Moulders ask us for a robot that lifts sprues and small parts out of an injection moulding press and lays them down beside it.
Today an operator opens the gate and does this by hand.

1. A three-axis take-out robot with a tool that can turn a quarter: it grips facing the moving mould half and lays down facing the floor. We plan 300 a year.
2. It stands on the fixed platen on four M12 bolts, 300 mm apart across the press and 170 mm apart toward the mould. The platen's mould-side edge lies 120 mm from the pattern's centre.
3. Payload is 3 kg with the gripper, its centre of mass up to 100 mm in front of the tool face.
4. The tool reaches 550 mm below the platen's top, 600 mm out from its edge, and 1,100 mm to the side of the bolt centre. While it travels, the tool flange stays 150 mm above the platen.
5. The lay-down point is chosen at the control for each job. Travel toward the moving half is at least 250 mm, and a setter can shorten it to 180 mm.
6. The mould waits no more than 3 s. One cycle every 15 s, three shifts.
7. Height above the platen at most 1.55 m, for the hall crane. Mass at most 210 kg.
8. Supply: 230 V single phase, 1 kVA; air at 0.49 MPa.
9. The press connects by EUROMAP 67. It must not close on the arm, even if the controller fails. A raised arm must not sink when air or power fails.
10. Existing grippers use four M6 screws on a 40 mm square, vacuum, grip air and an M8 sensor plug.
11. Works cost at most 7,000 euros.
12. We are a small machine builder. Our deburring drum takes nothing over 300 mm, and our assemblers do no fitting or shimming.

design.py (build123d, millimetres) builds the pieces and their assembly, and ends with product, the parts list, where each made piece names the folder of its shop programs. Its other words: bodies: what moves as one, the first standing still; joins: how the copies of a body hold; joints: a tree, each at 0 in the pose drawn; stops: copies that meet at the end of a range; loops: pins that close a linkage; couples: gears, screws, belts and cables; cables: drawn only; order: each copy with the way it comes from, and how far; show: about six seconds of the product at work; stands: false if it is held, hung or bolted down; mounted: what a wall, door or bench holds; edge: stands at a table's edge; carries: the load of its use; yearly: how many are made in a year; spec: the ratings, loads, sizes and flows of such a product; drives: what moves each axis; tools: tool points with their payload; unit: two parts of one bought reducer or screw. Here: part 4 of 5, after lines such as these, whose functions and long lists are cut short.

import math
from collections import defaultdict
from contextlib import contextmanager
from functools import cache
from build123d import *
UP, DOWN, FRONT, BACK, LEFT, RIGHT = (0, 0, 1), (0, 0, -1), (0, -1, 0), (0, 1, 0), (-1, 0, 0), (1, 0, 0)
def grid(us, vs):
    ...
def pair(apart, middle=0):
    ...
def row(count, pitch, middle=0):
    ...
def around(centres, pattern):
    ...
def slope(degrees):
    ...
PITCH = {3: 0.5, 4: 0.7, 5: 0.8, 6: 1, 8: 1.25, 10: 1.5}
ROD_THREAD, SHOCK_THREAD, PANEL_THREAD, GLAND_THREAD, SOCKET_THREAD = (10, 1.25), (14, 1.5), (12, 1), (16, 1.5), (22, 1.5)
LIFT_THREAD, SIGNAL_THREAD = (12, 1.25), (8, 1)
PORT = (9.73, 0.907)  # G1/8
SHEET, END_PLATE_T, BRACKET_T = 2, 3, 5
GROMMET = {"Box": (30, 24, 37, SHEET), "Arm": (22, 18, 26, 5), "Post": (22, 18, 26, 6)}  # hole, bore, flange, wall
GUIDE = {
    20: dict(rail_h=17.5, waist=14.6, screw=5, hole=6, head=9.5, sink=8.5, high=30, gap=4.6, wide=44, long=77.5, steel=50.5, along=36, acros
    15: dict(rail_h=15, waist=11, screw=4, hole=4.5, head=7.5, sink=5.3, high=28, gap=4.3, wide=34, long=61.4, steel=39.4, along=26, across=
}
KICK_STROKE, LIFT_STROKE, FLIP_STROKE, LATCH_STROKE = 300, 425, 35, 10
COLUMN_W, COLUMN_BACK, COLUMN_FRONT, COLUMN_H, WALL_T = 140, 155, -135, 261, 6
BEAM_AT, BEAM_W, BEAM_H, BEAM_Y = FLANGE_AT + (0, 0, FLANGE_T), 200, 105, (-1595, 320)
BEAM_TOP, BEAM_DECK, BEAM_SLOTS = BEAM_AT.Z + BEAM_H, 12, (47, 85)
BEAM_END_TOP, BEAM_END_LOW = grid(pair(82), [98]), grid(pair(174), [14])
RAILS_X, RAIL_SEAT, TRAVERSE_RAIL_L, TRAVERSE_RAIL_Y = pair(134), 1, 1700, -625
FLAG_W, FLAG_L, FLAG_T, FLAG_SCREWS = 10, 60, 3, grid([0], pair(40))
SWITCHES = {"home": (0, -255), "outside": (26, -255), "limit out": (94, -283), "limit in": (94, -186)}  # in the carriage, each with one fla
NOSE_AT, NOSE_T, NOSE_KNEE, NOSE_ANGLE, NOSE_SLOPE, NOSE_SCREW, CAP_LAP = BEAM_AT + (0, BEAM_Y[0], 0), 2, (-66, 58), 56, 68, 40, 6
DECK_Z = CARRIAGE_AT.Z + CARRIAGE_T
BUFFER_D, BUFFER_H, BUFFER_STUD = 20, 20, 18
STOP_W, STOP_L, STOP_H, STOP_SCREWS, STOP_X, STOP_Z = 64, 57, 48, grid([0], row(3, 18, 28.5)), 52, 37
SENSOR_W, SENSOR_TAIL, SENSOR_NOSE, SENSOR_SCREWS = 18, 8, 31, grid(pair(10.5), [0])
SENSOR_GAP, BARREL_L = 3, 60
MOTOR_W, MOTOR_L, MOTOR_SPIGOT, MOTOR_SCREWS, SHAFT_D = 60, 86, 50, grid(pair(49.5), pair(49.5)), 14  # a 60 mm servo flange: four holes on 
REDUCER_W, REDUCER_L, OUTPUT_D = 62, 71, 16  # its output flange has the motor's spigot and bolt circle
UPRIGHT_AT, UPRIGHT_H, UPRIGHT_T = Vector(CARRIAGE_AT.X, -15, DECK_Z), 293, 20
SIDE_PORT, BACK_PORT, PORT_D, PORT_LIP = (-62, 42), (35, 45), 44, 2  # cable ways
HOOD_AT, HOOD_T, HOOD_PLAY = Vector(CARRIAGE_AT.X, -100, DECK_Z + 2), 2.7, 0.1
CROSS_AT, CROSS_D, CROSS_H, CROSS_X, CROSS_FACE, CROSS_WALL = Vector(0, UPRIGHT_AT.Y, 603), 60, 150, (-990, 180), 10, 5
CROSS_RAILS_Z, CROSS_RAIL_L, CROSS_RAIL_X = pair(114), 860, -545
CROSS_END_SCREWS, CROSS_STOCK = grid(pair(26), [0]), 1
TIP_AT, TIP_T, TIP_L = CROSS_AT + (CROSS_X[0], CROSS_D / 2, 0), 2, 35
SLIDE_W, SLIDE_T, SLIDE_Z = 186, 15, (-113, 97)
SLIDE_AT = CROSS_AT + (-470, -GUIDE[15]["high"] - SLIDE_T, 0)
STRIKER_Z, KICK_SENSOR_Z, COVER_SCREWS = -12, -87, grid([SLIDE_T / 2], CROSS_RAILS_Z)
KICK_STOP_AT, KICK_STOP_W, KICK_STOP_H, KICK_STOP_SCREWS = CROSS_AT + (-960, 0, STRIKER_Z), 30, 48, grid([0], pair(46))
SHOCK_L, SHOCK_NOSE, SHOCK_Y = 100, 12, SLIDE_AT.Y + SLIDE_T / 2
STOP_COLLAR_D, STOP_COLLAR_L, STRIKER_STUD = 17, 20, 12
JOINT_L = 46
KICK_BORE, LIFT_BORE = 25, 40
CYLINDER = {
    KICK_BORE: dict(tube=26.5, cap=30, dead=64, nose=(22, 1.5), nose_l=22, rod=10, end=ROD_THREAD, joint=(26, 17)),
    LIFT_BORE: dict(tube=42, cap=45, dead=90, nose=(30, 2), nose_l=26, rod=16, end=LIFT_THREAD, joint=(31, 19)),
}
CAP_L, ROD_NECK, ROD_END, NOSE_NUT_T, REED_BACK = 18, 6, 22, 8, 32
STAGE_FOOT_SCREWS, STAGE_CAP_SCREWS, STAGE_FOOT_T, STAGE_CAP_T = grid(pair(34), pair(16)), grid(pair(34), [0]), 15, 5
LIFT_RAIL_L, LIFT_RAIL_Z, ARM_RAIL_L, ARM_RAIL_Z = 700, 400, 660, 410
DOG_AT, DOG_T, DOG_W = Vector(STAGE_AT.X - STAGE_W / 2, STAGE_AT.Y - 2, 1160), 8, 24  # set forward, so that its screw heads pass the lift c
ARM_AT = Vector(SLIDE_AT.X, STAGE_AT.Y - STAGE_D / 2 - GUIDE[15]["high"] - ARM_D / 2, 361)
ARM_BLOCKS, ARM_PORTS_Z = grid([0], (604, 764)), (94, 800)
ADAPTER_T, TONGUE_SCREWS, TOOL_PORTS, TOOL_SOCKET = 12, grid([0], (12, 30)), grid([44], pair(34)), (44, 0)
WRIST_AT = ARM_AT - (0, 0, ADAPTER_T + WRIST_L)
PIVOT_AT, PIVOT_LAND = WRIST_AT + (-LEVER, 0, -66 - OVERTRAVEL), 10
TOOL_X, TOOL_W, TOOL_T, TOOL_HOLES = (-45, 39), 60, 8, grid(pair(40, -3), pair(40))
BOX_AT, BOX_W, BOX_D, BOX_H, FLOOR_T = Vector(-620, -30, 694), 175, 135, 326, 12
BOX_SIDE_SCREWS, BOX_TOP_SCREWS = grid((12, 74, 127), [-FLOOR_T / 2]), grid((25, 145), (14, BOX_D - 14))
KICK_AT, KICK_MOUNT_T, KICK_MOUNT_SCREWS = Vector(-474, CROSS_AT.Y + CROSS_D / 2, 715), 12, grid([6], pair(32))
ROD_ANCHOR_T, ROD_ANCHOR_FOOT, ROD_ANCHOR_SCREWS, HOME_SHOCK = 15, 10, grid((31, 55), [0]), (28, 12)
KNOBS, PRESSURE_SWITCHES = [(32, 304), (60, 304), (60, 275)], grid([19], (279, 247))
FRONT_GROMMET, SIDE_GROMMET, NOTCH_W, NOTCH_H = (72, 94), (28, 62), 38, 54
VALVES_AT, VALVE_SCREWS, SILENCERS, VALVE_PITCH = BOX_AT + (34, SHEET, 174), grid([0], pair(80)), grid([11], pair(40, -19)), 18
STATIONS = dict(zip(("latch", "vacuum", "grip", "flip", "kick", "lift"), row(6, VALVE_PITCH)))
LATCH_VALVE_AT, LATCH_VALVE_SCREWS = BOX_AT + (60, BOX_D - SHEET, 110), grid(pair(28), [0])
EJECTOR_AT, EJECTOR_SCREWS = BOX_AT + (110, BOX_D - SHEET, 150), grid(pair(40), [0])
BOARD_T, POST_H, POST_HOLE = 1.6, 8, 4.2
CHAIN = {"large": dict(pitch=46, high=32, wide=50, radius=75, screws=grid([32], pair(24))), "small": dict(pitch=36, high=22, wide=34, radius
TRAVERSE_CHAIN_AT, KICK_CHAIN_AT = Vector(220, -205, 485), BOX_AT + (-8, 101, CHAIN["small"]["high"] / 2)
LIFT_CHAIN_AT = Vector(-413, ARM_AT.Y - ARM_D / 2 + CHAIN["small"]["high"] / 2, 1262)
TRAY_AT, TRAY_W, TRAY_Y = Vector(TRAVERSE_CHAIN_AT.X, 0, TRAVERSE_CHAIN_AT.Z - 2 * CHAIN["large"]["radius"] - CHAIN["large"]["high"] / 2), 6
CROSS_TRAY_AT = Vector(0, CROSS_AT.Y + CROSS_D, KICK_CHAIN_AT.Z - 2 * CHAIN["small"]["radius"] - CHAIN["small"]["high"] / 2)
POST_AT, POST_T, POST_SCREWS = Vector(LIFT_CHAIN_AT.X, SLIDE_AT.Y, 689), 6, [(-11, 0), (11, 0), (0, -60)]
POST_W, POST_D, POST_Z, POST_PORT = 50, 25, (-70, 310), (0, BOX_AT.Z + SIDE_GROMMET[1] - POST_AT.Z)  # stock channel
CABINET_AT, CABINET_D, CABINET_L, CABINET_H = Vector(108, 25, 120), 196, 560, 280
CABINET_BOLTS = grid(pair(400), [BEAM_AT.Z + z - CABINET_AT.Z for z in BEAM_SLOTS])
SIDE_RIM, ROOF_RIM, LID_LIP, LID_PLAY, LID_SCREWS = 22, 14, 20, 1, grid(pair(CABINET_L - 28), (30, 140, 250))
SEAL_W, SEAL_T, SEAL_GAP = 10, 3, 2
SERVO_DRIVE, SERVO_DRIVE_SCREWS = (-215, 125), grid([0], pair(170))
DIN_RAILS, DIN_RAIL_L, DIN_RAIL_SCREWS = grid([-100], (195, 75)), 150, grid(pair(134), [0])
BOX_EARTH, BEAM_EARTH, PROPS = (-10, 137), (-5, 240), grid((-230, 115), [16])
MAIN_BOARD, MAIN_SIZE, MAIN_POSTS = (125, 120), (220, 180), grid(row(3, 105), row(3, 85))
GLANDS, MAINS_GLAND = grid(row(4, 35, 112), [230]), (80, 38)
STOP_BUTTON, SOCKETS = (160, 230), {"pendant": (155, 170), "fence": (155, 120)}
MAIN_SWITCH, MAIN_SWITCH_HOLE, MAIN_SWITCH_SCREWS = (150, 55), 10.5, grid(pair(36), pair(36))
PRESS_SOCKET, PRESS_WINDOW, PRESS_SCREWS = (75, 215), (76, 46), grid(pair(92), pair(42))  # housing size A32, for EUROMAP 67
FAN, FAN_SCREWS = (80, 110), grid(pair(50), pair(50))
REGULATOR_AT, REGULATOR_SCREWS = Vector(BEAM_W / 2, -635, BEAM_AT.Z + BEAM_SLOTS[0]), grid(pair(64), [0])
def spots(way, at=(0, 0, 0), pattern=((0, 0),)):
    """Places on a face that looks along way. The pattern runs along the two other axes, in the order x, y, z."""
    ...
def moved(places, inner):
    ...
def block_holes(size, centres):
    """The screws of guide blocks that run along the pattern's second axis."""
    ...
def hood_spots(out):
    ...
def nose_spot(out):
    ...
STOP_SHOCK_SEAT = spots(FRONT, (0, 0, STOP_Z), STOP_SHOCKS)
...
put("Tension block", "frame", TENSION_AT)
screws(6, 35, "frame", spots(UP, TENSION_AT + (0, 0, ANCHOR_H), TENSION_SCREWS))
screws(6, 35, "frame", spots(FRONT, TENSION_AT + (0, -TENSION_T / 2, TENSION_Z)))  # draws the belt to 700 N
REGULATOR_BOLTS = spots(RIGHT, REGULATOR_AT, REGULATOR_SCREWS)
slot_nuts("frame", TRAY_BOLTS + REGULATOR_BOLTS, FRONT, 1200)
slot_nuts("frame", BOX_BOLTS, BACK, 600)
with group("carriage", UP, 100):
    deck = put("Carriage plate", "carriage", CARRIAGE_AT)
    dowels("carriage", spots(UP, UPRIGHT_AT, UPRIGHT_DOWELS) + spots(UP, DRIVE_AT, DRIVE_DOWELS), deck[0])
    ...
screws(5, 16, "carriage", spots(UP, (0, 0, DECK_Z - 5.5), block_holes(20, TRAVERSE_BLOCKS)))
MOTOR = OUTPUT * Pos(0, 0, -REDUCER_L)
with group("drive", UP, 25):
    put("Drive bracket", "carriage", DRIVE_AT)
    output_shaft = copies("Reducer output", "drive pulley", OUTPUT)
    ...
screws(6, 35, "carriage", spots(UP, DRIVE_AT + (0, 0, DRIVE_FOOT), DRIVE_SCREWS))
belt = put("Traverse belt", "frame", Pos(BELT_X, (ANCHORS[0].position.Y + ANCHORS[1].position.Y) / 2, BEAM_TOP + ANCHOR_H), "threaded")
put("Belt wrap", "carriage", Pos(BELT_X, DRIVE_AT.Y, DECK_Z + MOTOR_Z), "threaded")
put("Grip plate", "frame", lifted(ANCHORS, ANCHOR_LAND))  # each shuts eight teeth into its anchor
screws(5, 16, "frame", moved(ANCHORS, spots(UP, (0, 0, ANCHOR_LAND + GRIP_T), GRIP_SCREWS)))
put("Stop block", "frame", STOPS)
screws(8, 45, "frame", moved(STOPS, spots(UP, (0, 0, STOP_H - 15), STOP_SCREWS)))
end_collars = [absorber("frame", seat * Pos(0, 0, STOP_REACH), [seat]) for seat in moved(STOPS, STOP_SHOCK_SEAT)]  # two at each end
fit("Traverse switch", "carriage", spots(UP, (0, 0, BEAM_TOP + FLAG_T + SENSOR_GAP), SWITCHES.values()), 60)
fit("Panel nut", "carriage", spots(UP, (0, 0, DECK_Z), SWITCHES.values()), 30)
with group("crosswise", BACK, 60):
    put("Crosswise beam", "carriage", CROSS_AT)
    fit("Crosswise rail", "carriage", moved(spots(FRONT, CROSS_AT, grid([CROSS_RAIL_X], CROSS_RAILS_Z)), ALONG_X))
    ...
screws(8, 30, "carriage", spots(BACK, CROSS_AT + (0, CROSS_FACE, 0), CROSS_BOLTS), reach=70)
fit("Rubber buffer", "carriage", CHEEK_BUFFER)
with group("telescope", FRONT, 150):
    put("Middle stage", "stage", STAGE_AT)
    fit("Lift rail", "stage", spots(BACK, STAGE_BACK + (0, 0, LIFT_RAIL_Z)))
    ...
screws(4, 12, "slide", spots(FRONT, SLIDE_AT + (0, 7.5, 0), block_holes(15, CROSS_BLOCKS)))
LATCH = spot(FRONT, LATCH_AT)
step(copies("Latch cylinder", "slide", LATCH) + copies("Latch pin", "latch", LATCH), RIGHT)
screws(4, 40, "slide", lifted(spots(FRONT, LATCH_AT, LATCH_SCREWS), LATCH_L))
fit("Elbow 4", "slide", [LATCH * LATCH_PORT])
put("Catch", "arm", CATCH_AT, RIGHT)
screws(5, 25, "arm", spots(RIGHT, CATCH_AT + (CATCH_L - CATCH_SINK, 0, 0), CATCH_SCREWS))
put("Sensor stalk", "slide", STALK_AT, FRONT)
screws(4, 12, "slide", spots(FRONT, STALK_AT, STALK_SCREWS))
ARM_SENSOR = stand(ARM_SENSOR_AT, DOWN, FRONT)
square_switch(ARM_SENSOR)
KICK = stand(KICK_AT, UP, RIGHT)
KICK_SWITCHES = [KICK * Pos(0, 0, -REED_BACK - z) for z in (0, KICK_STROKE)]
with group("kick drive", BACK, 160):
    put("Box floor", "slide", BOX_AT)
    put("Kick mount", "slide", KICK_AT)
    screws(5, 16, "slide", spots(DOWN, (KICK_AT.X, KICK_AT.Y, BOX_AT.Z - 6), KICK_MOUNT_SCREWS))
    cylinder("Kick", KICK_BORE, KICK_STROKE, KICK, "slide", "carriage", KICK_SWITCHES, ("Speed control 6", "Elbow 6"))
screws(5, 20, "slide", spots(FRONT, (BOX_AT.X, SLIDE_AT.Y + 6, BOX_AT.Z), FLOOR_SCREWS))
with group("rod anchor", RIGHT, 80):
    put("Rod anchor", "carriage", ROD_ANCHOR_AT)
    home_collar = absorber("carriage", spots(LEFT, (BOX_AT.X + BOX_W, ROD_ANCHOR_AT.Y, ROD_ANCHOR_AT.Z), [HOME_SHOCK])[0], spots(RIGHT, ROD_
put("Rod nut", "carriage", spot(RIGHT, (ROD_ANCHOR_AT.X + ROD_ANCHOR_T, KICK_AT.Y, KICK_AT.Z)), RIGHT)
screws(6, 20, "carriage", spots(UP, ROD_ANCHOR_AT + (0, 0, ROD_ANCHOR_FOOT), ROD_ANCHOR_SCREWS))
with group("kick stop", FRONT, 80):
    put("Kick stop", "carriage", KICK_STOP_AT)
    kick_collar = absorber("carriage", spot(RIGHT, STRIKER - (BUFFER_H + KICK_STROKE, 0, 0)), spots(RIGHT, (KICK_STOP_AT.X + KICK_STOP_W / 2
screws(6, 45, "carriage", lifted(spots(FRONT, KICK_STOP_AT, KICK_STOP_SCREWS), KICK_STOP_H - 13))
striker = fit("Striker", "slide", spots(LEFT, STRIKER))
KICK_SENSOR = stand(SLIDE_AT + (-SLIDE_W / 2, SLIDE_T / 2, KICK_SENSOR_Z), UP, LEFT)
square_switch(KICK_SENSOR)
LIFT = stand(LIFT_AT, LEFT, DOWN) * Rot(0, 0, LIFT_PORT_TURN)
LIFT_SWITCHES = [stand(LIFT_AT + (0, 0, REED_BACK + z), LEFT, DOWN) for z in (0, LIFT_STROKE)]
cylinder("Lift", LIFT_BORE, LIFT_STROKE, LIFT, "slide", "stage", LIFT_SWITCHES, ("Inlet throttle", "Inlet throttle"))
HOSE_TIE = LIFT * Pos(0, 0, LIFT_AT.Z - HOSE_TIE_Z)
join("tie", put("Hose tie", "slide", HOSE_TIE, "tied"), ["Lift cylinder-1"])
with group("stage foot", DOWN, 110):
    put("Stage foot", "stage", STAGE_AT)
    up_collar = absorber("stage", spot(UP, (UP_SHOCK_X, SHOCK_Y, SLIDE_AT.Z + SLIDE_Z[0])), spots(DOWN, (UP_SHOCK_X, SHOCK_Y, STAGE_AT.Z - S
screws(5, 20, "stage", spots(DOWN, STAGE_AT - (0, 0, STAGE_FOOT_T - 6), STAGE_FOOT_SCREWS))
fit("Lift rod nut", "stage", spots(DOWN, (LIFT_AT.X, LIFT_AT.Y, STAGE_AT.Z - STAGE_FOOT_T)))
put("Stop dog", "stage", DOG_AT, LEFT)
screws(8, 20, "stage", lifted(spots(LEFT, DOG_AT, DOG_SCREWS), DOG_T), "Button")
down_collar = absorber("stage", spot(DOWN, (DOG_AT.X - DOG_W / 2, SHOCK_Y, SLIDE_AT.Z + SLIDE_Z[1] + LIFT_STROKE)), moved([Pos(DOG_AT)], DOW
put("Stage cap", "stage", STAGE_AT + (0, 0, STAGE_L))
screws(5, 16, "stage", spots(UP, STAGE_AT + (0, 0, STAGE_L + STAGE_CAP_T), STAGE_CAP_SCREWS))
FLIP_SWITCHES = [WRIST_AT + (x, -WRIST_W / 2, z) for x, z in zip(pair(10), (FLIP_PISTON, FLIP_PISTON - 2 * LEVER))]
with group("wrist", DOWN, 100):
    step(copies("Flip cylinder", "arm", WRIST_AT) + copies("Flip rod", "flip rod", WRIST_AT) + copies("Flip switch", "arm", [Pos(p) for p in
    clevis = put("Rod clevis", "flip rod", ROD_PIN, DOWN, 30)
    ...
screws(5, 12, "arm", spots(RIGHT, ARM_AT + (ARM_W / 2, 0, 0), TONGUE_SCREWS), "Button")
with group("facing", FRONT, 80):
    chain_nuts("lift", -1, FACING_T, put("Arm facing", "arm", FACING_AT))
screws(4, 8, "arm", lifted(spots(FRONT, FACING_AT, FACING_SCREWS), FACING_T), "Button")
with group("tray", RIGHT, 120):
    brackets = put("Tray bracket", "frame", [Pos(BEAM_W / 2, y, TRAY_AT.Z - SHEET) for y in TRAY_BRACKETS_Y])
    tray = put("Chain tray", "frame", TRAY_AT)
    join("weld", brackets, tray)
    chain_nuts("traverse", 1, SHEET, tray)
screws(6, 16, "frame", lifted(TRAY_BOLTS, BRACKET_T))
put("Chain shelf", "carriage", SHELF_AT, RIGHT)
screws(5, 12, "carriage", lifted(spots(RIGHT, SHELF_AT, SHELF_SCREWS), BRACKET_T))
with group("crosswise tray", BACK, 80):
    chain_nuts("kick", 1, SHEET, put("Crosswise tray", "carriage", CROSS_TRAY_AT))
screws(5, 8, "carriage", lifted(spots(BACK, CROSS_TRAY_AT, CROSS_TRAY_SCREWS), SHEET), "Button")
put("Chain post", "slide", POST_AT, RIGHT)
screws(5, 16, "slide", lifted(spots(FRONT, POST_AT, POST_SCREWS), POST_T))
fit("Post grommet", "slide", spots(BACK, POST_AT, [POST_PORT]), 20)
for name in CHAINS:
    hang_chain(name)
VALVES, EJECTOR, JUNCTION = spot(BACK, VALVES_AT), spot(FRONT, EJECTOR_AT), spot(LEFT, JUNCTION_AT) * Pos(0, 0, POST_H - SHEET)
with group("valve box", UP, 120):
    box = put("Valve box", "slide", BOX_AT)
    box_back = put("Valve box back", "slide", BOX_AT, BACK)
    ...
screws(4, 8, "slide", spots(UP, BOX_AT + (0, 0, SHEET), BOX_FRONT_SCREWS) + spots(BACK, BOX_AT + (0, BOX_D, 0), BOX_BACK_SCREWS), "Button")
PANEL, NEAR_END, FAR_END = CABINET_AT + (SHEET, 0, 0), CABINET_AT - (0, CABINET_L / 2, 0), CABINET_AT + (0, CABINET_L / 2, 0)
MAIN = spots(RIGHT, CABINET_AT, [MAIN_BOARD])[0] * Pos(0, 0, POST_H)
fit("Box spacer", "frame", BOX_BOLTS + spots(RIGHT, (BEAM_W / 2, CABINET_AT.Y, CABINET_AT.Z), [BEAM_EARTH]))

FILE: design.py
with group("control box", RIGHT, 250):
    cabinet = put("Control box", "frame", CABINET_AT)
    join("press", put("Clinch standoff", "frame", spots(RIGHT, CABINET_AT, around([MAIN_BOARD], MAIN_POSTS)), LEFT, 20), cabinet)
    clinch_nuts("frame", spots(LEFT, CABINET_AT, PANEL_SCREWS) + spots(LEFT, CABINET_AT + (CABINET_D - SHEET, 0, 0), LID_SCREWS) + spots(FRONT, FAR_END - (0, SHEET, 0), END_SCREWS), cabinet)
    earth_stud(spots(RIGHT, PANEL, [BOX_EARTH]), cabinet)
    join("weld", fit("Control box roof", "frame", spots(UP, CABINET_AT + (0, 0, CABINET_H)) + spots(DOWN, CABINET_AT)), cabinet)
    fit("Nut M8", "frame", spots(LEFT, CABINET_AT, PROPS))  # two screws are set with their heads against the base
    screws(8, 40, "frame", spots(LEFT, (COLUMN_W / 2 + 8, CABINET_AT.Y, CABINET_AT.Z), PROPS))
    fit("Nut M8", "frame", spots(RIGHT, PANEL, PROPS))
    its_way((40, 0, 0), (0, 0, 30), (200, 0, 0))
    fit("Fan", "frame", spots(BACK, NEAR_END + (0, SHEET, 0), [FAN]))
    fit("Air filter", "frame", spots(FRONT, NEAR_END, [FAN]) + spots(BACK, FAR_END, [FAN]))
    fit("Press socket", "frame", spots(BACK, FAR_END, [PRESS_SOCKET]))
    put("Main switch", "frame", spots(BACK, FAR_END, [MAIN_SWITCH]), FRONT, 20)
    fit("Main switch handle", "frame", spots(BACK, FAR_END, [MAIN_SWITCH]))
    screws(4, 12, "frame", lifted(spots(FRONT, NEAR_END, around([FAN], FAN_SCREWS)) + spots(BACK, FAR_END, END_SCREWS + around([MAIN_SWITCH], MAIN_SWITCH_SCREWS)), FRONT_PLATE_T), "Button")
    fit("Cable gland", "frame", spots(FRONT, NEAR_END, GLANDS) + spots(BACK, FAR_END, [MAINS_GLAND]))
    fit("Gland nut", "frame", lifted(spots(BACK, NEAR_END, GLANDS) + spots(FRONT, FAR_END, [MAINS_GLAND]), SHEET))
    fit("Main board", "frame", [MAIN], 80)
    screws(3, 6, "frame", moved([MAIN], spots(UP, (0, 0, BOARD_T), MAIN_POSTS)))
    fit("Stop button", "frame", spots(BACK, FAR_END, [STOP_BUTTON]), 60)
    fit("Panel socket", "frame", spots(BACK, FAR_END, SOCKETS.values()))
    fit("Nut M22", "frame", lifted(spots(FRONT, FAR_END, [STOP_BUTTON, *SOCKETS.values()]), SHEET), 60)
    fit("Servo drive", "frame", spots(RIGHT, PANEL, [SERVO_DRIVE]), 220)
    screws(4, 8, "frame", lifted(spots(RIGHT, PANEL, around([SERVO_DRIVE], SERVO_DRIVE_SCREWS)), 3), "Button")
    din_rails = dict(zip((z for _, z in DIN_RAILS), fit("DIN rail", "frame", spots(RIGHT, PANEL, DIN_RAILS), 220)))
    screws(4, 6, "frame", lifted(spots(RIGHT, PANEL, around(DIN_RAILS, DIN_RAIL_SCREWS)), 1), "Button")
    for name, (at, _) in RAIL_UNITS.items():
        join("snap", fit(name, "frame", spots(RIGHT, PANEL, [at]), 220), [din_rails[at[1]]])
screws(6, 20, "frame", spots(RIGHT, PANEL, CABINET_BOLTS), reach=220)
screws(4, 20, "frame", earth_lug(spots(RIGHT, PANEL, [BEAM_EARTH])), reach=220)
put("Filter regulator", "frame", REGULATOR_AT, DOWN, 100)
screws(6, 12, "frame", lifted(REGULATOR_BOLTS, SHEET))

# Covers
LID_AT = CABINET_AT + (CABINET_D + SEAL_GAP, 0, 0)
with group("lid", RIGHT, 80):
    lid = put("Control box lid", "frame", LID_AT)
    earth_stud(spots(LEFT, LID_AT, [BOX_EARTH]), lid)
    join("glue", put("Lid seal", "frame", LID_AT - (SEAL_T, 0, 0), LEFT), lid)
screws(4, 12, "frame", lifted(spots(RIGHT, LID_AT, LID_SCREWS), SHEET), "Button")
with group("valve cover", UP, 80):
    valve_cover = put("Valve box cover", "slide", BOX_AT)
    join("clamp", put("Edge guard", "slide", Pos(BOX_AT.X - SHEET / 2, KICK_AT.Y, BOX_AT.Z + NOTCH_H), DOWN, 20), valve_cover)
screws(4, 8, "slide", lifted(spots(LEFT, BOX_AT, BOX_SIDE_SCREWS) + spots(UP, BOX_AT + (0, 0, BOX_H), BOX_TOP_SCREWS), SHEET), "Button")
fit("Silencer", "slide", moved([VALVES], EXHAUSTS))
put("Slide cover", "slide", SLIDE_AT, FRONT, 200)
screws(4, 8, "slide", lifted(spots(LEFT, SLIDE_AT, COVER_SCREWS) + spots(RIGHT, SLIDE_AT, COVER_SCREWS), SLIDE_W / 2 + SHEET), "Button")
put("Hood", "carriage", HOOD_AT, FRONT, 250)
washered_screws(5, 12, "carriage", hood_spots(HOOD_T + HOOD_PLAY))
put("Cap bracket", "frame", NOSE_AT, FRONT)
screws(5, 12, "frame", lifted(spots(FRONT, NOSE_AT, BEAM_END_TOP), BRACKET_T))
put("Sloping cap", "frame", NOSE_AT, FRONT, 130)
washered_screws(5, 10, "frame", [Pos(NOSE_AT) * nose_spot(NOSE_T)])
put("Beam end plate", "frame", BEAM_AT + (0, BEAM_Y[1], 0), BACK)
screws(5, 12, "frame", spots(BACK, BEAM_AT + (0, BEAM_Y[1] + END_PLATE_T, 0), BEAM_END_TOP + BEAM_END_LOW), "Button")
put("Crosswise end plate", "carriage", CROSS_AT + (CROSS_X[1], CROSS_D / 2, 0), RIGHT)
screws(5, 12, "carriage", spots(RIGHT, CROSS_AT + (CROSS_X[1] + END_PLATE_T, CROSS_D / 2, 0), CROSS_END_SCREWS), "Button")
fit("Standoff", "carriage", spots(LEFT, TIP_AT))
put("Tip cap", "carriage", Location(TIP_AT, (0, 0, -90)), LEFT, 100)
washered_screws(6, 12, "carriage", lifted(spots(LEFT, TIP_AT), TIP_L + TIP_T))


# Plugs on the two boards, (x, y) from each board's middle
SLIDE_SENSORS = ("lift up", "lift down", "arm up", "kick in", "kick out", "kick home", "flip 0", "flip 90", "gripped", "vacuum", "pressure", "spare")
JUNCTION_PLUGS = {"trunk": (0, 50), "valves": (0, -53), **dict(zip(SLIDE_SENSORS, grid(row(3, 24), row(4, 16, -4))))}
MAIN_PLUGS = {
    "power": (-92, -81), "fan": (-76, -81), "coil": (-58, -81), "guard relay": (-12, -75), "stop relay": (30, -75), "fence": (62, -75), "stop": (86, -75),
    "trunk": (-94, 42), "servo": (-98, -30), "press": (94, 42), "pendant": (95, -42), **dict(zip(SWITCHES, grid(row(4, 16, 38), [81]))),
}
BLACK, GREY, BLUE = "black rubber", "grey plastic", "blue plastic"


def laid(body, d, *corners):
    """Points of a cable along straight runs, with bends of four diameters where there is room."""
    corners = [Vector(c) for c in corners]
    runs = [b - a for a, b in zip(corners, corners[1:])]
    room = [run.length * (0.95 if k in (0, len(runs) - 1) else 0.48) for k, run in enumerate(runs)]
    points = [(corners[0], runs[0])]
    for k, (before, after) in enumerate(zip(runs, runs[1:])):
        cut = min(max(4 * d * slope(before.get_angle(after) / 2), 2 * d), room[k], room[k + 1])
        points += [(corners[k + 1] - before.normalized() * cut, before), (corners[k + 1] + after.normalized() * cut, after)]
    return [[body, [round(v, 2) for v in at], [round(v, 4) for v in way.normalized()]] for at, way in (*points, (corners[-1], runs[-1]))]


def in_chain(joint, lane, layer=0):
    """Points of a cable through a chain, from its fixed end to its moving end."""
    middle = Pos(CHAIN[CHAINS[joint][0]]["pitch"] / 2, lane, layer)
    return [[f"{joint} link {k + 1}", [round(v, 2) for v in (place * middle).position], [round(-v, 4) for v in Plane(place).x_dir]] for k, place in enumerate(chain_places(joint)[:-1])][::-1]


def cable(d, finish, *legs):
    """A leg is a body with its corners, or the points through a chain."""
    return {"d": d, "finish": finish, "through": [point for leg in legs for point in (laid(leg[0], d, *leg[1:]) if isinstance(leg, tuple) else leg)]}


def plug(board_place, at, out):
    """Corners of a lead that leaves a board's plug square to it."""
    return [(board_place * Pos(*at, BOARD_T + z)).position for z in (0.5, out)]


def main_plug(name, out=95):
    return plug(MAIN, MAIN_PLUGS[name], out)


def junction_plug(name, out=40):
    return plug(JUNCTION, JUNCTION_PLUGS[name], out)


def terminal(unit, depth, y, z, out=95):
    """Corners of a wire that leaves the front of a unit in the control box."""
    return [PANEL + (x, unit[0] + y, unit[1] + z) for x in (depth, max(out, depth + 22))]


def clamp_of(name, y, z, out=95):
    at, (_, _, deep) = RAIL_UNITS[name]
    return terminal(at, deep - TERMINAL_STEP, y, z, out)


def behind_end(at, depth, x=0, z=0):
    """Corners of a wire that leaves the back of a unit in the control box's far end."""
    return [FAR_END + (at[0] + x, -y, at[1] + z) for y in (depth, depth + 26)]


def lug_wire(place):
    """Corners of a wire that leaves a ring terminal."""
    return [(place * Pos(0, -y, z)).position for y, z in ((LUG_L - 2, 2), (LUG_L + 12, 2), (LUG_L + 12, 70))]


def wire(d, finish, start, end):
    return cable(d, finish, ("frame", *start, *end[::-1]))


def valve_port(valve, side, out=32):
    at = VALVES_AT + (pair(20)[side], VALVE_H, STATIONS[valve])
    return [at, at + (0, out, 0)]


def control_port(knob, side, out=60):
    at = BOX_AT + (KNOBS[knob][0] + pair(14)[side], SHEET + CONTROL_D, KNOBS[knob][1])
    return [at, at + (0, out, 0)]


def elbow_mouth(place, tube, out):
    """Corners of a tube that arrives at an elbow."""
    return [(place * Pos(ELBOW[tube]["reach"] + x, 0, ELBOW[tube]["high"])).position for x in (out, -2)]


def to_carriage(gland, lane, layer=0, seat=(0, 0)):
    """Corners from a gland of the control box into the traverse chain, the points through it, and corners on into the carriage."""
    at, x, low = NEAR_END + (GLANDS[gland][0] + seat[0], 0, GLANDS[gland][1] + seat[1]), TRAVERSE_CHAIN_AT.X - lane, TRAY_AT.Z + CHAIN["large"]["high"] / 2 + layer
    z = TRAVERSE_CHAIN_AT.Z - layer
    return [at + (0, 50, 0), at - (0, 55, 0), (x, TRAY_Y[1] + 15, low), (x, -650, low)], in_chain("traverse", lane, layer), [(x, -185, z), (x, UPRIGHT_AT.Y + SIDE_PORT[0] + 1 - lane, z)]


def to_slide(turn, x, lane):
    """Corners across the carriage, out of its back and along the crosswise tray."""
    y, z = KICK_CHAIN_AT.Y + lane, CROSS_TRAY_AT.Z + CHAIN["small"]["high"] / 2
    return [(x, turn[1], turn[2]), (x, y, turn[2]), (x, y, z), (-760, y, z)]


def front_grommet(x, z, inside=60, outside=30):
    at = BOX_AT + (FRONT_GROMMET[0] + x, 0, FRONT_GROMMET[1] + z)
    return [at + (0, inside, 0), at - (0, outside, 0)]


def to_wrist(d, finish, start, lane, layer, end):
    """From the valve box through the lift chain, down the hollow arm and out above the wrist."""
    hole, x = BOX_AT + (BOX_W, SIDE_GROMMET[0] + lane, SIDE_GROMMET[1] - layer - 1), LIFT_CHAIN_AT.X + lane
    back, y = LIFT_CHAIN_AT.Y + 2 * CHAIN["small"]["radius"] - layer, ARM_AT.Y + layer
    low, high = (ARM_AT.Z + z - lane * way for z, way in zip(ARM_PORTS_Z, (-1, 1)))
    rise = [hole - (40, 0, 0), (x, hole.Y, hole.Z), (x, back, hole.Z), (x, back, 810)]
    drop = [(x, LIFT_CHAIN_AT.Y + layer, 1250), (x, LIFT_CHAIN_AT.Y + layer, 1212), (x, y, high), (ARM_AT.X + lane, y, high), (ARM_AT.X + lane, y, low), (ARM_AT.X + 42 + lane, y, low)]
    return cable(d, finish, ("slide", *start, *rise), in_chain("lift", lane, layer), ("arm", *drop, *end))


def machine_cables():
    motor_plugs = [(MOTOR * Pos(0, -MOTOR_PLUG_H, z)).position for z in MOTOR_PLUGS]
    for d, finish, gland, lane, height, at in ((8, "orange plastic", 3, -15, 0, motor_plugs[0]), (6, BLACK, 2, -7, 45, motor_plugs[1])):  # motor, encoder
        out, chain, inside = to_carriage(gland, lane)
        turn = Vector(min(at.X, 125), *inside[-1][1:])
        yield cable(d, finish, ("frame", *terminal(SERVO_DRIVE, SERVO_DRIVE_D, 8, height, 175), *out), chain, ("carriage", *inside, turn, turn + (0, 0, 105), at + (0, 0, 42), at))
    top = BEAM_TOP + FLAG_T + SENSOR_GAP + BARREL_L
    for (name, (x, y)), layer, seat in zip(SWITCHES.items(), row(4, -3.2), grid(pair(4), pair(4))):  # traverse switches; their leads pass under the motor
        out, chain, inside = to_carriage(0, 8.7, layer, seat)
        turn, low, rise = Vector(124 - 1.5 * layer, *inside[-1][1:]), DECK_Z + 6, -212 - 1.5 * layer
        yield cable(3, GREY, ("frame", *main_plug(name, 50), PANEL + (58 + seat[0], 60, 250 + seat[1]), PANEL + (58 + seat[0], -190, 250 + seat[1]), *out), chain,
                    ("carriage", *inside, turn, (turn.X, turn.Y, low), (turn.X, rise, low), (turn.X, rise, top + 24 + layer), (x, y, top + 24 + layer), (x, y, top)))
    out, chain, inside = to_carriage(1, 1.5)  # 30-core trunk
    y = KICK_CHAIN_AT.Y + 6
    yield cable(10, GREY, ("frame", *main_plug("trunk", 92), PANEL + (92, -10, 250), PANEL + (92, -180, 250), *out), chain, ("carriage", *inside, *to_slide(inside[-1], 78, 6)), in_chain("kick", 6),
                ("slide", (-590, y, KICK_CHAIN_AT.Z), (-500, y, KICK_CHAIN_AT.Z), *junction_plug("trunk", 45)[::-1]))
    out, chain, inside = to_carriage(0, 15)  # air supply
    port, y, inlet = REGULATOR_AT + REGULATOR_PORT, KICK_CHAIN_AT.Y - 6, VALVES_AT + AIR_INLET
    yield cable(10, BLUE, ("frame", *(port - (0, 2 * REGULATOR_PORT.Y + run, 0) for run in (120, 0))))
    yield cable(8, BLUE, ("frame", port, (port.X, -370, port.Z), (out[2][0], -370, out[2][2]), out[3]), chain, ("carriage", *inside, *to_slide(inside[-1], 62, -6)), in_chain("kick", -6),
                ("slide", (-590, y, KICK_CHAIN_AT.Z), (-518, y, KICK_CHAIN_AT.Z), (-518, y, inlet.Z), (-518, inlet.Y, inlet.Z), inlet + (4, 0, 0)))


def slide_cables():
    lift_ports, kick_ports = moved([LIFT], cylinder_ports(LIFT_BORE, LIFT_STROKE)), moved([KICK], cylinder_ports(KICK_BORE, KICK_STROKE))
    for knob, (valve, side) in enumerate((("lift", 0), ("lift", 1), ("kick", 0))):
        yield cable(6, BLACK, ("slide", *valve_port(valve, side), *control_port(knob, 0)[::-1]))
    tied = [(HOSE_TIE * Pos(TIED_HOSE, 0, z)).position for z in (60, -14)]
    yield cable(6, BLACK, ("slide", *control_port(0, 1, 75), *front_grommet(-4, 6, 75, 84), *tied, *elbow_mouth(lift_ports[1], 6, 10)))
    yield cable(6, BLACK, ("slide", *control_port(1, 1, 68), *front_grommet(-7, -0.5, 68, 40), (-555, -112, 700), *elbow_mouth(lift_ports[0], 6, 60)))
    yield cable(6, BLACK, ("slide", *control_port(2, 1, 45), (-540, KICK_AT.Y, 736), (-700, KICK_AT.Y, 734), *elbow_mouth(kick_ports[1], 6, 25)))
    yield cable(6, BLACK, ("slide", *valve_port("kick", 1), (-576, 56, 790), *elbow_mouth(kick_ports[0], 6, 50)))
    tap = VALVES_AT + AIR_TAP
    supply, release = ([LATCH_VALVE_AT + (x, -out, 0) for out in (33, 55)] for x in LATCH_VALVE_PORTS)
    nozzle, suction = ([EJECTOR_AT + (x, -out, 0) for out in (30, 60)] for x in EJECTOR_PORTS)
    hole, x, mouth = BOX_AT + (BOX_W, SIDE_GROMMET[0], SIDE_GROMMET[1] + 8), POST_AT.X + POST_W / 2 + 5, elbow_mouth(LATCH * LATCH_PORT, 4, 25)
    yield cable(4, BLUE, ("slide", *valve_port("latch", 0, 18), *supply[::-1]))
    yield cable(4, BLUE, ("slide", *release, hole - (50, 0, 0), (x, hole.Y, hole.Z), (x, mouth[0].Y, hole.Z), (x, mouth[0].Y, 615), *mouth))
    yield cable(4, BLUE, ("slide", *valve_port("vacuum", 0, 22), *nozzle[::-1]))
    gauges = [BOX_AT + (x, GAUGE_D, z) for x, z in PRESSURE_SWITCHES]
    for name, at, source in (("vacuum", gauges[0], [EJECTOR_AT + (0, -15, 10), EJECTOR_AT + (0, -15, 70)]), ("pressure", gauges[1], [tap, tap + (25, 0, 0), tap + (25, 50, 30)])):
        yield cable(4, BLUE, ("slide", *source, at + (-2, 40, 0), at + (-2, 0, 0)))
        yield cable(3, GREY, ("slide", *junction_plug(name), at + (3, 50, 0), at + (3, 0, 0)))
    yield cable(5, GREY, ("slide", *junction_plug("valves", 50), VALVES_AT + (20, 36, 85), VALVES_AT + (20, 36, 53)))
    for name, switch, lane in zip(("lift down", "lift up"), LIFT_SWITCHES, (-7, -3.5)):
        at = (switch * Pos(4, -CYLINDER[LIFT_BORE]["tube"] / 2 - 4, 0)).position
        yield cable(3, BLACK, ("slide", *junction_plug(name), *front_grommet(-1, lane, 45, 96), (-549, -126, at.Z), (-536, -118, at.Z), at))
    at = (ARM_SENSOR * Pos(0, -SENSOR_TAIL, SENSOR_W / 2)).position
    yield cable(3, BLACK, ("slide", *junction_plug("arm up"), *front_grommet(-5, -7, 52, 108), (-553, at.Y, at.Z), at))
    for name, switch, side in zip(("kick out", "kick in"), KICK_SWITCHES, (-1, 1)):
        at = (switch * Pos(0, -CYLINDER[KICK_BORE]["tube"] / 2 - 3.5, 11 * side)).position
        yield cable(3, BLACK, ("slide", *junction_plug(name), (-550, 42, 780), (-550, at.Y, at.Z), at))
    at = (KICK_SENSOR * Pos(0, -SENSOR_TAIL, SENSOR_W / 2)).position
    yield cable(3, BLACK, ("slide", *junction_plug("kick home"), *front_grommet(4, -6, 38, 20), (at.X, -74, 750), (at.X, -74, at.Z), at))
    for port, lane in zip(moved([Pos(WRIST_AT)], WRIST_PORTS), (5, 0)):
        z, mouth = port.position.Z, elbow_mouth(port, 4, 20)
        yield to_wrist(4, BLACK, valve_port("flip", lane // 5), lane, 2.5, [(ARM_AT.X + 42 + lane, mouth[0].Y, 385), (ARM_AT.X + 42 + lane, mouth[0].Y, z), mouth[1]])
    for (x, y), lane, start in zip(TOOL_PORTS, (5, 0), (suction, valve_port("grip", 0))):
        yield to_wrist(4, BLACK, start, lane, -2.5, [ARM_AT + (x, y, 42), ARM_AT + (x, y, FITTING_H - 2)])
    for name, at, layer in zip(("flip 0", "flip 90"), FLIP_SWITCHES, (0, -3.2)):
        yield to_wrist(3, GREY, junction_plug(name), -5, layer, [(ARM_AT.X + 36, at.Y - 6, 385), (at.X + 22, at.Y - 6, at.Z + 10), at + (0, -1, 6)])
    yield to_wrist(3, GREY, junction_plug("gripped"), -5, 3.2, [ARM_AT + (*TOOL_SOCKET, z) for z in (30, 8 - ADAPTER_T)])


def box_cables():
    gland, split = FAR_END + (MAINS_GLAND[0], 0, MAINS_GLAND[1]), FAR_END + (MAINS_GLAND[0], -60, MAINS_GLAND[1])
    tail = [split, split - (0, 40, 0)]
    yield cable(9, BLACK, ("frame", gland + (0, 120, 0), split))
    for y, finish in ((-8, "brown plastic"), (8, BLUE)):
        yield wire(2.5, finish, tail, behind_end(MAIN_SWITCH, MAIN_SWITCH_D, y, -12))
        yield wire(2.5, finish, behind_end(MAIN_SWITCH, MAIN_SWITCH_D, y, 12), clamp_of("Circuit breaker", y, 32, 135))
        yield wire(2.5, finish, clamp_of("Circuit breaker", y, -32), clamp_of("Mains filter", y, 32))
        yield wire(2.5, finish, clamp_of("Mains filter", y, -30, 115), clamp_of("Contactor", y, 32, 115))
        yield wire(2.5, finish, clamp_of("Contactor", y, -32, 160), terminal(SERVO_DRIVE, SERVO_DRIVE_D, y, -40))
        yield wire(2.5, finish, clamp_of("Mains filter", y, -34, 108), clamp_of("Power supply", y, -36, 108))
        yield wire(2.5, finish, clamp_of("Mains filter", y, -26, 165), terminal(SERVO_DRIVE, SERVO_DRIVE_D, y, -25))
    earthed = [tail, terminal(SERVO_DRIVE, SERVO_DRIVE_D, 0, -65) + [PANEL + (160, -150, 60)], clamp_of("Power supply", 0, -36, 120), clamp_of("Mains filter", 0, 32, 120), *map(lug_wire, PLACES["Earth terminal"])]
    for (z, y), end in zip(grid((-35, -28, 28, 35), pair(8)), earthed):
        yield wire(2.5, "green plastic", clamp_of("Earth block", y, z, 120), end)
    for y, finish in ((-6, "red plastic"), (6, BLACK)):
        yield wire(2, finish, clamp_of("Power supply", y, 36, 125), [p + (0, y / 3, 0) for p in main_plug("power", 118)])
        for z, pins in ((36, -2.5), (-36, 2.5)):  # coil and mirror contact
            yield wire(2, finish, clamp_of("Contactor", 3 * y, z, 135), [p + (0, pins + y / 5, 0) for p in main_plug("coil", 130)])
    for name in ("Stop relay", "Guard relay"):
        yield wire(5, GREY, clamp_of(name, 0, -36, 140), main_plug(name.lower(), 140))
    yield wire(5, GREY, terminal(SERVO_DRIVE, SERVO_DRIVE_D, -5, 22, 165), main_plug("servo", 155))
    fan = NEAR_END + (FAN[0] + 20, SHEET + 12, FAN[1] - 30)
    yield wire(3, BLACK, [fan, fan - (0, 0, 62), PANEL + (85, 40, 18)], main_plug("fan", 60))
    for name, d, at, depth in (("stop", 4, STOP_BUTTON, BUTTON_D), ("press", 8, (PRESS_SOCKET[0], PRESS_SOCKET[1] + 12), SOCKET_D), *((name, 5, at, SOCKET_D) for name, at in SOCKETS.items())):
        yield wire(d, GREY, behind_end(at, depth), main_plug(name, 70))


# ---------------------------------------------------------------- parts list

ALUMINIUM, PROFILE, ALUMINIUM_SHEET, STEEL, STEEL_SHEET = "aluminium 6061-T6", "aluminium 6063-T6", "aluminium 5052-H32", "mild steel S235", "steel DC01"
WHITE, DARK, ANODISED, ZINC = "white paint", "#2a2e38 plastic", "black anodised", "zinc steel"
MADE = {
    (STEEL, WHITE): ["Foot plate", "Side plate", "Web plate", "Belly plate", "Flange plate", "Tray bracket", "Chain shelf"],
    (STEEL_SHEET, WHITE): ["Beam end plate", "Crosswise end plate", "Chain tray", "Crosswise tray", "Valve box", "Valve box back", "Control box", "Control box roof", "Control box lid"],
    (STEEL_SHEET, "black paint"): ["Slide cover", "Valve box cover"],
    (STEEL_SHEET, ZINC): ["Sensor flag", "Zone strip", "Kick flag"],
    (STEEL, ZINC): ["Grip plate", "Belt clamp", "Cap bracket", "Sensor stalk"],
    (PROFILE, WHITE): ["Traverse beam", "Crosswise beam", "Arm", "Chain post"],
    (PROFILE, "aluminium"): ["Middle stage"],
    ("aluminium A356", WHITE): ["Carriage upright"],
    (ALUMINIUM, WHITE): ["Carriage plate", "Stop block", "Belt bracket", "Belt tensioner"],
    ("steel C45", WHITE): ["Stop dog"],
    (ALUMINIUM, "aluminium"): ["Belt anchor", "Tension block", "Drive bracket", "Idler", "Rod anchor", "Lift mount", "Kick mount", "Stage foot", "Wrist adapter", "Flip plate"],
    (ALUMINIUM, ANODISED): ["Slide plate", "Box floor", "Kick stop", "Wrist fork"],
    (ALUMINIUM_SHEET, WHITE): ["Arm facing", "Stage cap"],
    ("steel C45", "blackened steel"): ["Idler axle", "Pulley axle", "Axle spacer", "Idler sleeve", "Pulley sleeve", "Pivot pin", "Rod clevis", "Catch"],
    ("phosphor bronze", "bronze"): ["Wrist link"],
    ("ABS", DARK): ["Hood", "Sloping cap", "Tip cap"],
    ("FR4", "green plastic"): ["Main board", "Junction board"],
}


def male(thread, z0, z1):
    return [{"male": True, "d": thread[0], "pitch": thread[1], "from": [0, 0, z0], "to": [0, 0, z1]}]


def female(thread, depth, places):
    d, pitch = thread if isinstance(thread, tuple) else (thread, PITCH[thread])
    return [{"male": False, "d": d, "pitch": pitch, "from": list(p.position), "to": list((p * Pos(0, 0, -depth)).position)} for p in places]


def unit(name, material, finish, grams, threads=(), **more):
    return {"bought": name, "material": material, "finish": finish, "grams": grams, **({"threads": threads} if threads else {}), **more}

def guide_units(name, size, length):
    g, sold = GUIDE[size], f"profile rail and carriage {size}, standard, {length} long, {17.8 if size == 20 else 11.4} kN"
    holes = female(g["screw"], g["deep"], spots(UP, (0, 0, g["high"]), block_holes(size, [(0, 0)])))
    return {f"{name} rail": unit(sold, "bearing steel", "ground steel", round(length * (2.21 if size == 20 else 1.45))), f"{name} block": unit(sold, "bearing steel", "ground steel", 300 if size == 20 else 180, holes)}


def cylinder_units(name, bore, stroke, grams):
    c, sold = CYLINDER[bore], f"round air cylinder {bore} x {stroke}, cushioned, magnetic piston, with two reed sensors"
    neck = c["nose_l"] + ROD_NECK
    return {f"{name} cylinder": unit(sold, "stainless steel 304 and aluminium", "aluminium", grams[0], male(c["nose"], 0, c["nose_l"]) + female(PORT, 7, cylinder_ports(bore, stroke))),
            f"{name} rod": unit(sold, "stainless steel", "chrome", grams[1], male(c["end"], neck, neck + ROD_END)), f"{name} switch": unit(sold, "PA6", "black plastic", 15)}


def chain_units(size, sold, grams):
    return {f"{size} chain {part}": unit(sold, "PA6-GF30", "black plastic", grams) for part in ("link", "start", "end")}


SERVO = "AC servo motor 400 W, 1.27 N m, 3000 rpm, 60 mm flange, with encoder"
REDUCER = "planetary reducer 62 mm, 10:1, keyed input, 16 mm output on tapered roller bearings, 3000 N radial, 40 N m peak"
DRIVE_PULLEY, ISOLATOR = "timing pulley T10, 20 teeth, 25 mm belt, steel, with taper clamping bush 1108, bore 16", "rotary main switch 16 A, 230 V, two poles, padlock handle"
BELT, FLIP_UNIT, LATCH_UNIT = "timing belt T10, 25 wide, open, steel cords", "compact air cylinder 32 x 35, outside thread M10 x 1.25, ports on two sides, with two reed sensors", "compact air stopper cylinder 16 x 10 for side loads, spring extended"
BOUGHT = {
    **{piece: {"bought": name} for piece, name in SCREW_NAMES.items()},
    **guide_units("Traverse", 20, TRAVERSE_RAIL_L), **guide_units("Crosswise", 15, CROSS_RAIL_L), **guide_units("Lift", 20, LIFT_RAIL_L), **guide_units("Arm", 15, ARM_RAIL_L),
    **cylinder_units("Kick", KICK_BORE, KICK_STROKE, (310, 260)), **cylinder_units("Lift", LIFT_BORE, LIFT_STROKE, (780, 980)),
    **chain_units("Large", "cable drag chain 28 x 40, R75", 42), **chain_units("Small", "cable drag chain 18 x 24, R50", 16),
    "Dowel pin": {"bought": "ISO2338 8x20"}, "Clevis pin": {"bought": "ISO2338 6x16"}, "Lever pin": {"bought": "ISO2338 6x24"}, "Pivot clip": {"bought": "DIN6799 6"},
    "Rod nut": {"bought": "ISO4035 M10x1.25"}, "Lift rod nut": {"bought": "ISO4035 M12x1.25"}, "Panel nut": {"bought": "ISO4035 M12x1"}, "Shock nut": {"bought": "ISO4035 M14x1.5"},
    "Nut M4": {"bought": "ISO4032 M4"}, "Nut M8": {"bought": "ISO4032 M8"}, "Clinch nut": {"bought": "CLINCH M4"}, "Earth stud": {"bought": "STUD M4x10"},
    "Bearing inner ring": {"bought": "BEARING 6902"}, "Bearing outer ring": {"bought": "BEARING 6902"}, "Clinch standoff": {"bought": "STANDOFF M3x8"},
    **{piece: unit(f"panel nut M{thread[0]} x {thread[1]}", "mild steel", ZINC, grams, female(thread, NUT_SIZE[thread][1], spots(DOWN)))
       for piece, thread, grams in (("Gland nut", GLAND_THREAD, 6), ("Nut M22", SOCKET_THREAD, 16), ("Nut M30", CYLINDER[LIFT_BORE]["nose"], 47))},
    "Slot nut": unit("sliding block M6 for groove 8, 22 long", "mild steel", ZINC, 13.8, female(6, SLOT_NUT_T + 1.2, spots(UP, (0, 0, 1.2)))),
    "Standoff": unit("spacer bolt M6 x 35, inside and outside thread", "brass", "brass", 24, male((6, 1), 0, -10) + female(6, 12, spots(UP, (0, 0, TIP_L)))),
    "Box spacer": unit("spacer sleeve 6.4 x 16 x 8", "aluminium", "aluminium", 4),
    "Large washer M5": unit("large washer ISO 7093 M5", "mild steel", "blackened steel", 1.5), "Large washer M6": unit("large washer ISO 7093 M6", "mild steel", "blackened steel", 2.8),
    "Toothed washer": unit("toothed lock washer M4", "spring steel", ZINC, 0.2),
    "Pivot bush": unit("wrapped composite bush 8 x 10 x 8", "steel, bronze and PTFE", "bronze", 2),
    "Rubber buffer": unit("rubber buffer 20 x 20 M6, stud 18 mm", "rubber", BLACK, 16, male((6, 1), 0, -BUFFER_STUD)),
    "Shock absorber": unit("industrial shock absorber M14 x 1.5, 30 J", "steel", "nickel", 85, male(SHOCK_THREAD, -SHOCK_NOSE, -SHOCK_L)),
    "Stop collar": unit("stop collar M14 x 1.5 for a shock absorber", "hardened steel", "blackened steel", 15, female(SHOCK_THREAD, STOP_COLLAR_L - SHOCK_NOSE, spots(DOWN, (0, 0, -STOP_COLLAR_L)))),
    "Striker": unit("stop bolt M6 with a flat hardened head 20 x 20", "hardened steel", "blackened steel", 47, male((6, 1), 0, -STRIKER_STUD)),
    **{piece: unit(f"floating joint M{thread[0]} x {thread[1]}", "steel", ZINC, grams, male(thread, 0, -ROD_END) + female(thread, 13, spots(UP, (0, 0, JOINT_L))))
       for piece, thread, grams in (("Floating joint", ROD_THREAD, 140), ("Lift floating joint", LIFT_THREAD, 210))},
    "Servo motor": unit(SERVO, "aluminium and steel", "black paint", 950), "Servo rotor": unit(SERVO, "steel", "steel", 350),
    "Reducer": unit(REDUCER, "steel", "aluminium", 1000, female(5, 12, spots(UP, pattern=MOTOR_SCREWS) + spots(DOWN, (0, 0, -REDUCER_L), MOTOR_SCREWS))),
    "Reducer input": unit(REDUCER, "steel", "steel", 90),
    "Reducer output": unit(REDUCER, "steel", "steel", 220),
    "Key": unit("parallel key DIN 6885 A 5 x 5 x 20", "steel C45", "steel", 4),
    "Drive pulley": unit(DRIVE_PULLEY, "steel C45", "blackened steel", 420), "Taper bush": unit(DRIVE_PULLEY, "cast iron", "blackened steel", 135),
    "Arm pulley": unit("timing pulley T10, 20 teeth, 16 mm belt, bearing seats 28", "aluminium 6061", ANODISED, 125),
    "Traverse belt": unit(BELT, "TPU", BLACK, 210, flexible=True), "Belt wrap": unit(BELT, "TPU", BLACK, 20, flexible=True),
    "Arm belt": unit("timing belt T10, 16 wide, 1700 long, 170 teeth", "TPU", BLACK, 125, flexible=True),  # open, its ends lie in the arm's two clamps; drawn as a ring
    "Flip cylinder": unit(FLIP_UNIT, "aluminium", ANODISED, 230, female(5, 5, WRIST_PORTS + SPARE_PORTS)),
    "Flip rod": unit(FLIP_UNIT, "stainless steel", "chrome", 105, male(ROD_THREAD, ROD_SHOULDER, ROD_SHOULDER - 10)),
    "Flip switch": unit(FLIP_UNIT, "PA6", "white plastic", 5),
    "Latch cylinder": unit(LATCH_UNIT, "aluminium", "aluminium", 60, female(5, 5, [LATCH_PORT])), "Latch pin": unit(LATCH_UNIT, "hardened steel", "chrome", 16),
    "Elbow 6": unit("push-in elbow G1/8, 6 mm tube, swivelling, 10 bar", "brass", "nickel", 13, male(PORT, 0, -ELBOW[6]["stud"])),
    "Elbow 4": unit("push-in elbow M5, 4 mm tube, swivelling, 10 bar", "brass", "brass", 6, male(ELBOW[4]["thread"], 0, -ELBOW[4]["stud"])),
    "Speed control 6": unit("one-way exhaust throttle G1/8, angled, for 6 mm tube", "brass", "nickel", 22, male(PORT, 0, -ELBOW[6]["stud"])),
    "Inlet throttle": unit("one-way supply throttle G1/8, angled, for 6 mm tube", "brass", "nickel", 22, male(PORT, 0, -ELBOW[6]["stud"])),
    "Speed control 4": unit("one-way exhaust throttle M5, angled, for 4 mm tube", "brass", "brass", 9, male(ELBOW[4]["thread"], 0, -ELBOW[4]["stud"])),
    "Tool fitting": unit("push-in pneumatic fitting M5, 4 mm tube, straight, 10 bar", "brass", "brass", 5, male((5, 0.8), 0, -4)),
    "Port plug": unit("blanking screw M5 with sealing ring", "brass", "brass", 2, male((5, 0.8), 0, -4)),
    "Tool socket": unit("screw-in circular connector M8 A, 3 pins, 60 V", "brass", "nickel", 6, male(SIGNAL_THREAD, 0, -8)),
    "Hose tie": unit("cable tie 4.8 x 250, nylon, 220 N", "PA6", "black plastic", 1.5, flexible=True),
    "Valve terminal": unit("manifold with six pneumatic solenoid valves: three 5/3 with double pilot check, two bistable, one 3/2 normally closed; 24 V DC 1 W", "aluminium", "aluminium", 900,
                           female(4, 8, spots(DOWN, pattern=VALVE_SCREWS)) + female(PORT, 8, EXHAUSTS)),
    "Latch valve": unit("pressure-operated pneumatic 3/2 sequence valve, set to vent below 3.5 bar", "aluminium", "aluminium", 85, female(4, 8, spots(DOWN, pattern=LATCH_VALVE_SCREWS))),
    "Silencer": unit("sintered exhaust silencer G1/8", "brass", "brass", 9, male(PORT, 0, -6)),
    "Vacuum ejector": unit("vacuum ejector with filter and silencer, 1.0 mm nozzle", "aluminium", "aluminium", 80, female(4, 8, spots(DOWN, pattern=EJECTOR_SCREWS))),
    "Flow control": unit("one-way flow control for panels, 6 mm tube", "brass", "nickel", 40, male(PANEL_THREAD, 0, 12)),
    "Pressure switch": unit("digital pressure sensor -1 to 10 bar, 24 V, PNP", "PBT", "black plastic", 25, male(PANEL_THREAD, 0, -GAUGE_D)),
    "Filter regulator": unit("air service unit G1/4: lockable shut-off and vent valve, filter regulator with gauge, soft-start valve, 10 bar", "aluminium", "dark grey paint", 950),
    **{f"{kind} grommet": unit(f"rubber grommet for a {hole} mm hole, {hole} x {bore}, {wall} mm panel", "rubber", BLACK, 4) for kind, (hole, bore, _, wall) in GROMMET.items()},
    "Port sleeve": unit(f"ribbed rubber cable sleeve for a {PORT_D} mm bore", "rubber", BLACK, 9), "Edge guard": unit("clip-on edge grommet strip for 2 mm sheet", "rubber", BLACK, 2),
    "Proximity switch": unit("inductive proximity sensor 18 mm square, 24 V, PNP, 5 mm", "PBT", "#c8401e plastic", 30),
    "Traverse switch": unit("inductive proximity sensor M12, flush, 24 V, PNP, make and break outputs, 6 mm", "brass", "nickel", 28, male(PANEL_THREAD, 0, BARREL_L - 6)),
    "Servo drive": unit("servo drive 400 W, 230 V single phase, with isolated SELV control port, safe stop, limit inputs, braking resistor and short-circuit braking", "aluminium and ABS", "dark grey plastic", 900),
    "Power supply": unit("switching power supply for a top-hat rail, 230 V to 24 V DC, 2.5 A", "PC V0", "dark grey plastic", 330),
    "DIN rail": unit("top-hat rail EN 60715 35 x 7.5", "steel", ZINC, 45),
    "Circuit breaker": unit("circuit breaker, two poles, C6, 230 V", "PA6 V0", "white plastic", 220),
    "Main switch": unit(ISOLATOR, "PA6 V0", "black plastic", 65, female(4, 12, spots(UP, (0, 0, -SHEET), MAIN_SWITCH_SCREWS))), "Main switch handle": unit(ISOLATOR, "PA6 V0", "red plastic", 20),
    "Contactor": unit("contactor 9 A with mirror contact, coil 24 V DC 3 W", "PA6 V0", GREY, 260),
    **dict.fromkeys(("Stop relay", "Guard relay"), unit("safety relay for a top-hat rail, two channels, three force-guided contacts 6 A, 24 V DC 2 W", "PA6 V0", "yellow plastic", 180)),
    "Mains filter": unit("mains filter for a top-hat rail, 250 V 6 A", "PA6 V0", GREY, 190),
    "Earth block": unit("earth terminal block for a top-hat rail, eight ways", "PA6 V0", "green plastic", 45),
    "Earth terminal": unit("earth ring terminal M4, for 1.5 to 2.5 mm2", "copper", "tin", 1),
    "Fan": unit("axial fan 60 x 60 x 25, 24 V 2 W, threaded corners", "PBT", "black plastic", 60, female(4, FAN_D, spots(DOWN, pattern=FAN_SCREWS))),
    "Air filter": unit("filter guard 60 x 60 with mat", "ABS V0", "black plastic", 12),
    "Lid seal": unit("self-adhesive sealing strip 10 x 3, closed-cell EPDM foam", "foam", BLACK, 7),
    "Cable gland": unit("polyamide cable gland M16 with clamping insert", "PA6", "black plastic", 8, male(GLAND_THREAD, 0, -8)),
    "Stop button": unit("emergency stop button 22 mm, two break contacts, 24 V", "PA6", "red plastic", 55, male(SOCKET_THREAD, 0, -14)),
    "Panel socket": unit("keyed circular panel socket M22, 12 poles, 24 V", "zinc", "nickel", 30, male(SOCKET_THREAD, 0, -SOCKET_D)),
    "Press socket": unit("heavy-duty panel connector size A32, 50 poles, wired to EUROMAP 67", "aluminium", "grey paint", 260),
}

PIECES = {name: {"folder": name.lower().replace(" ", "_"), "material": material, "finish": finish} for (material, finish), names in MADE.items() for name in names}
for name, depth, seats in (("Stop block", STOP_L, {SHOCK_THREAD: STOP_SHOCK_SEAT}), ("Kick stop", KICK_STOP_W, {SHOCK_THREAD: KICK_SHOCK_SEAT}), ("Rod anchor", ROD_ANCHOR_T, {SHOCK_THREAD: HOME_SHOCK_SEAT, ROD_THREAD: KICK_ROD_SEAT}),
                           ("Stop dog", DOG_W, {SHOCK_THREAD: DOWN_SHOCK_SEAT}), ("Stage foot", STAGE_FOOT_T, {SHOCK_THREAD: UP_SHOCK_SEAT, LIFT_THREAD: LIFT_ROD_SEAT})):
    PIECES[name]["threads"] = [hole for thread, places in seats.items() for hole in female(thread, depth, places)]

# ---------------------------------------------------------------- motion


def joint(name, kind, on, moves, at, axis, span=None, **more):
    return {"name": name, "type": kind, "on": on, "moves": moves, "at": list(at), "axis": list(axis), **({"range": list(span)} if span else {}), **more}


def chain_joints(name):
    size, _, _, frame, moving, _, _ = CHAINS[name]
    for k, (place, angle) in enumerate(zip(chain_places(name), chain_angles(name))):
        link = f"{name} link {k + 1}"
        yield joint(link, "hinge", f"{name} link {k}" if k else moving, link, place.position, -Plane(frame).y_dir, (-angle - 3, chain_bend(size) + 3 - angle), limp=True)


def chain_loop(name):
    end = chain_places(name)[-1]
    return {"between": [f"{name} link {CHAINS[name][1]}", CHAINS[name][5]], "at": list(end.position), "axis": list(Plane(end).y_dir)}


def stroke(name, start, end, seconds):
    count = math.ceil(abs((end - start) * CHAINS[name][-1]) / CHAIN[CHAINS[name][0]]["pitch"] * 1.5)
    for k in range(1, count + 1):
        value = start + (end - start) * k / count
        links = {f"{name} link {n + 1}": round(now - drawn, 3) for n, (now, drawn) in enumerate(zip(chain_angles(name, value), chain_angles(name)))}
        yield {"move": {name: value, **links}, "seconds": seconds / count, "steady": True}


TOOL_POINT = list(PIVOT_AT + (-3, 0, -PIVOT_LAND - TOOL_T))

if __name__ == "__main__":
    assembly = Compound(children=[
        *[place * make_foot_plate() for place in PLACES["Foot plate"]],  # Foot plate
        *[place * make_web_plate() for place in PLACES["Web plate"]],  # Web plate
        *[place * make_belly_plate() for place in PLACES["Belly plate"]],  # Belly plate
        *[place * make_side_plate() for place in PLACES["Side plate"]],  # Side plate
        *[place * make_flange_plate() for place in PLACES["Flange plate"]],  # Flange plate
        *[place * make_traverse_beam() for place in PLACES["Traverse beam"]],  # Traverse beam
        *[place * make_sensor_flag() for place in PLACES["Sensor flag"]],  # Sensor flag
        *[place * make_zone_strip() for place in PLACES["Zone strip"]],  # Zone strip
        *[place * make_belt_anchor() for place in PLACES["Belt anchor"]],  # Belt anchor
        *[place * make_tension_block() for place in PLACES["Tension block"]],  # Tension block
        *[place * make_carriage_plate() for place in PLACES["Carriage plate"]],  # Carriage plate
        *[place * make_carriage_upright() for place in PLACES["Carriage upright"]],  # Carriage upright
        *[place * make_drive_bracket() for place in PLACES["Drive bracket"]],  # Drive bracket
        *[place * make_idler() for place in PLACES["Idler"]],  # Idler
        *[place * make_idler_sleeve() for place in PLACES["Idler sleeve"]],  # Idler sleeve
        *[place * make_idler_axle() for place in PLACES["Idler axle"]],  # Idler axle
        *[place * make_axle_spacer() for place in PLACES["Axle spacer"]],  # Axle spacer
        *[place * make_grip_plate() for place in PLACES["Grip plate"]],  # Grip plate
        *[place * make_stop_block() for place in PLACES["Stop block"]],  # Stop block
        *[place * make_crosswise_beam() for place in PLACES["Crosswise beam"]],  # Crosswise beam
        *[place * make_kick_flag() for place in PLACES["Kick flag"]],  # Kick flag
        *[place * make_middle_stage() for place in PLACES["Middle stage"]],  # Middle stage
        *[place * make_pulley_sleeve() for place in PLACES["Pulley sleeve"]],  # Pulley sleeve
        *[place * make_pulley_axle() for place in PLACES["Pulley axle"]],  # Pulley axle
        *[place * make_arm() for place in PLACES["Arm"]],  # Arm
        *[place * make_slide_plate() for place in PLACES["Slide plate"]],  # Slide plate
        *[place * make_lift_mount() for place in PLACES["Lift mount"]],  # Lift mount
        *[place * make_belt_bracket() for place in PLACES["Belt bracket"]],  # Belt bracket
        *[place * make_belt_tensioner() for place in PLACES["Belt tensioner"]],  # Belt tensioner
        *[place * make_belt_clamp() for place in PLACES["Belt clamp"]],  # Belt clamp
        *[place * make_catch() for place in PLACES["Catch"]],  # Catch
        *[place * make_sensor_stalk() for place in PLACES["Sensor stalk"]],  # Sensor stalk
        *[place * make_box_floor() for place in PLACES["Box floor"]],  # Box floor
        *[place * make_kick_mount() for place in PLACES["Kick mount"]],  # Kick mount
        *[place * make_rod_anchor() for place in PLACES["Rod anchor"]],  # Rod anchor
        *[place * make_kick_stop() for place in PLACES["Kick stop"]],  # Kick stop
        *[place * make_stage_foot() for place in PLACES["Stage foot"]],  # Stage foot
        *[place * make_stop_dog() for place in PLACES["Stop dog"]],  # Stop dog
        *[place * make_stage_cap() for place in PLACES["Stage cap"]],  # Stage cap
        *[place * make_rod_clevis() for place in PLACES["Rod clevis"]],  # Rod clevis
        *[place * make_wrist_link() for place in PLACES["Wrist link"]],  # Wrist link
        *[place * make_wrist_fork() for place in PLACES["Wrist fork"]],  # Wrist fork
        *[place * make_flip_plate() for place in PLACES["Flip plate"]],  # Flip plate
        *[place * make_pivot_pin() for place in PLACES["Pivot pin"]],  # Pivot pin
        *[place * make_wrist_adapter() for place in PLACES["Wrist adapter"]],  # Wrist adapter
        *[place * make_arm_facing() for place in PLACES["Arm facing"]],  # Arm facing
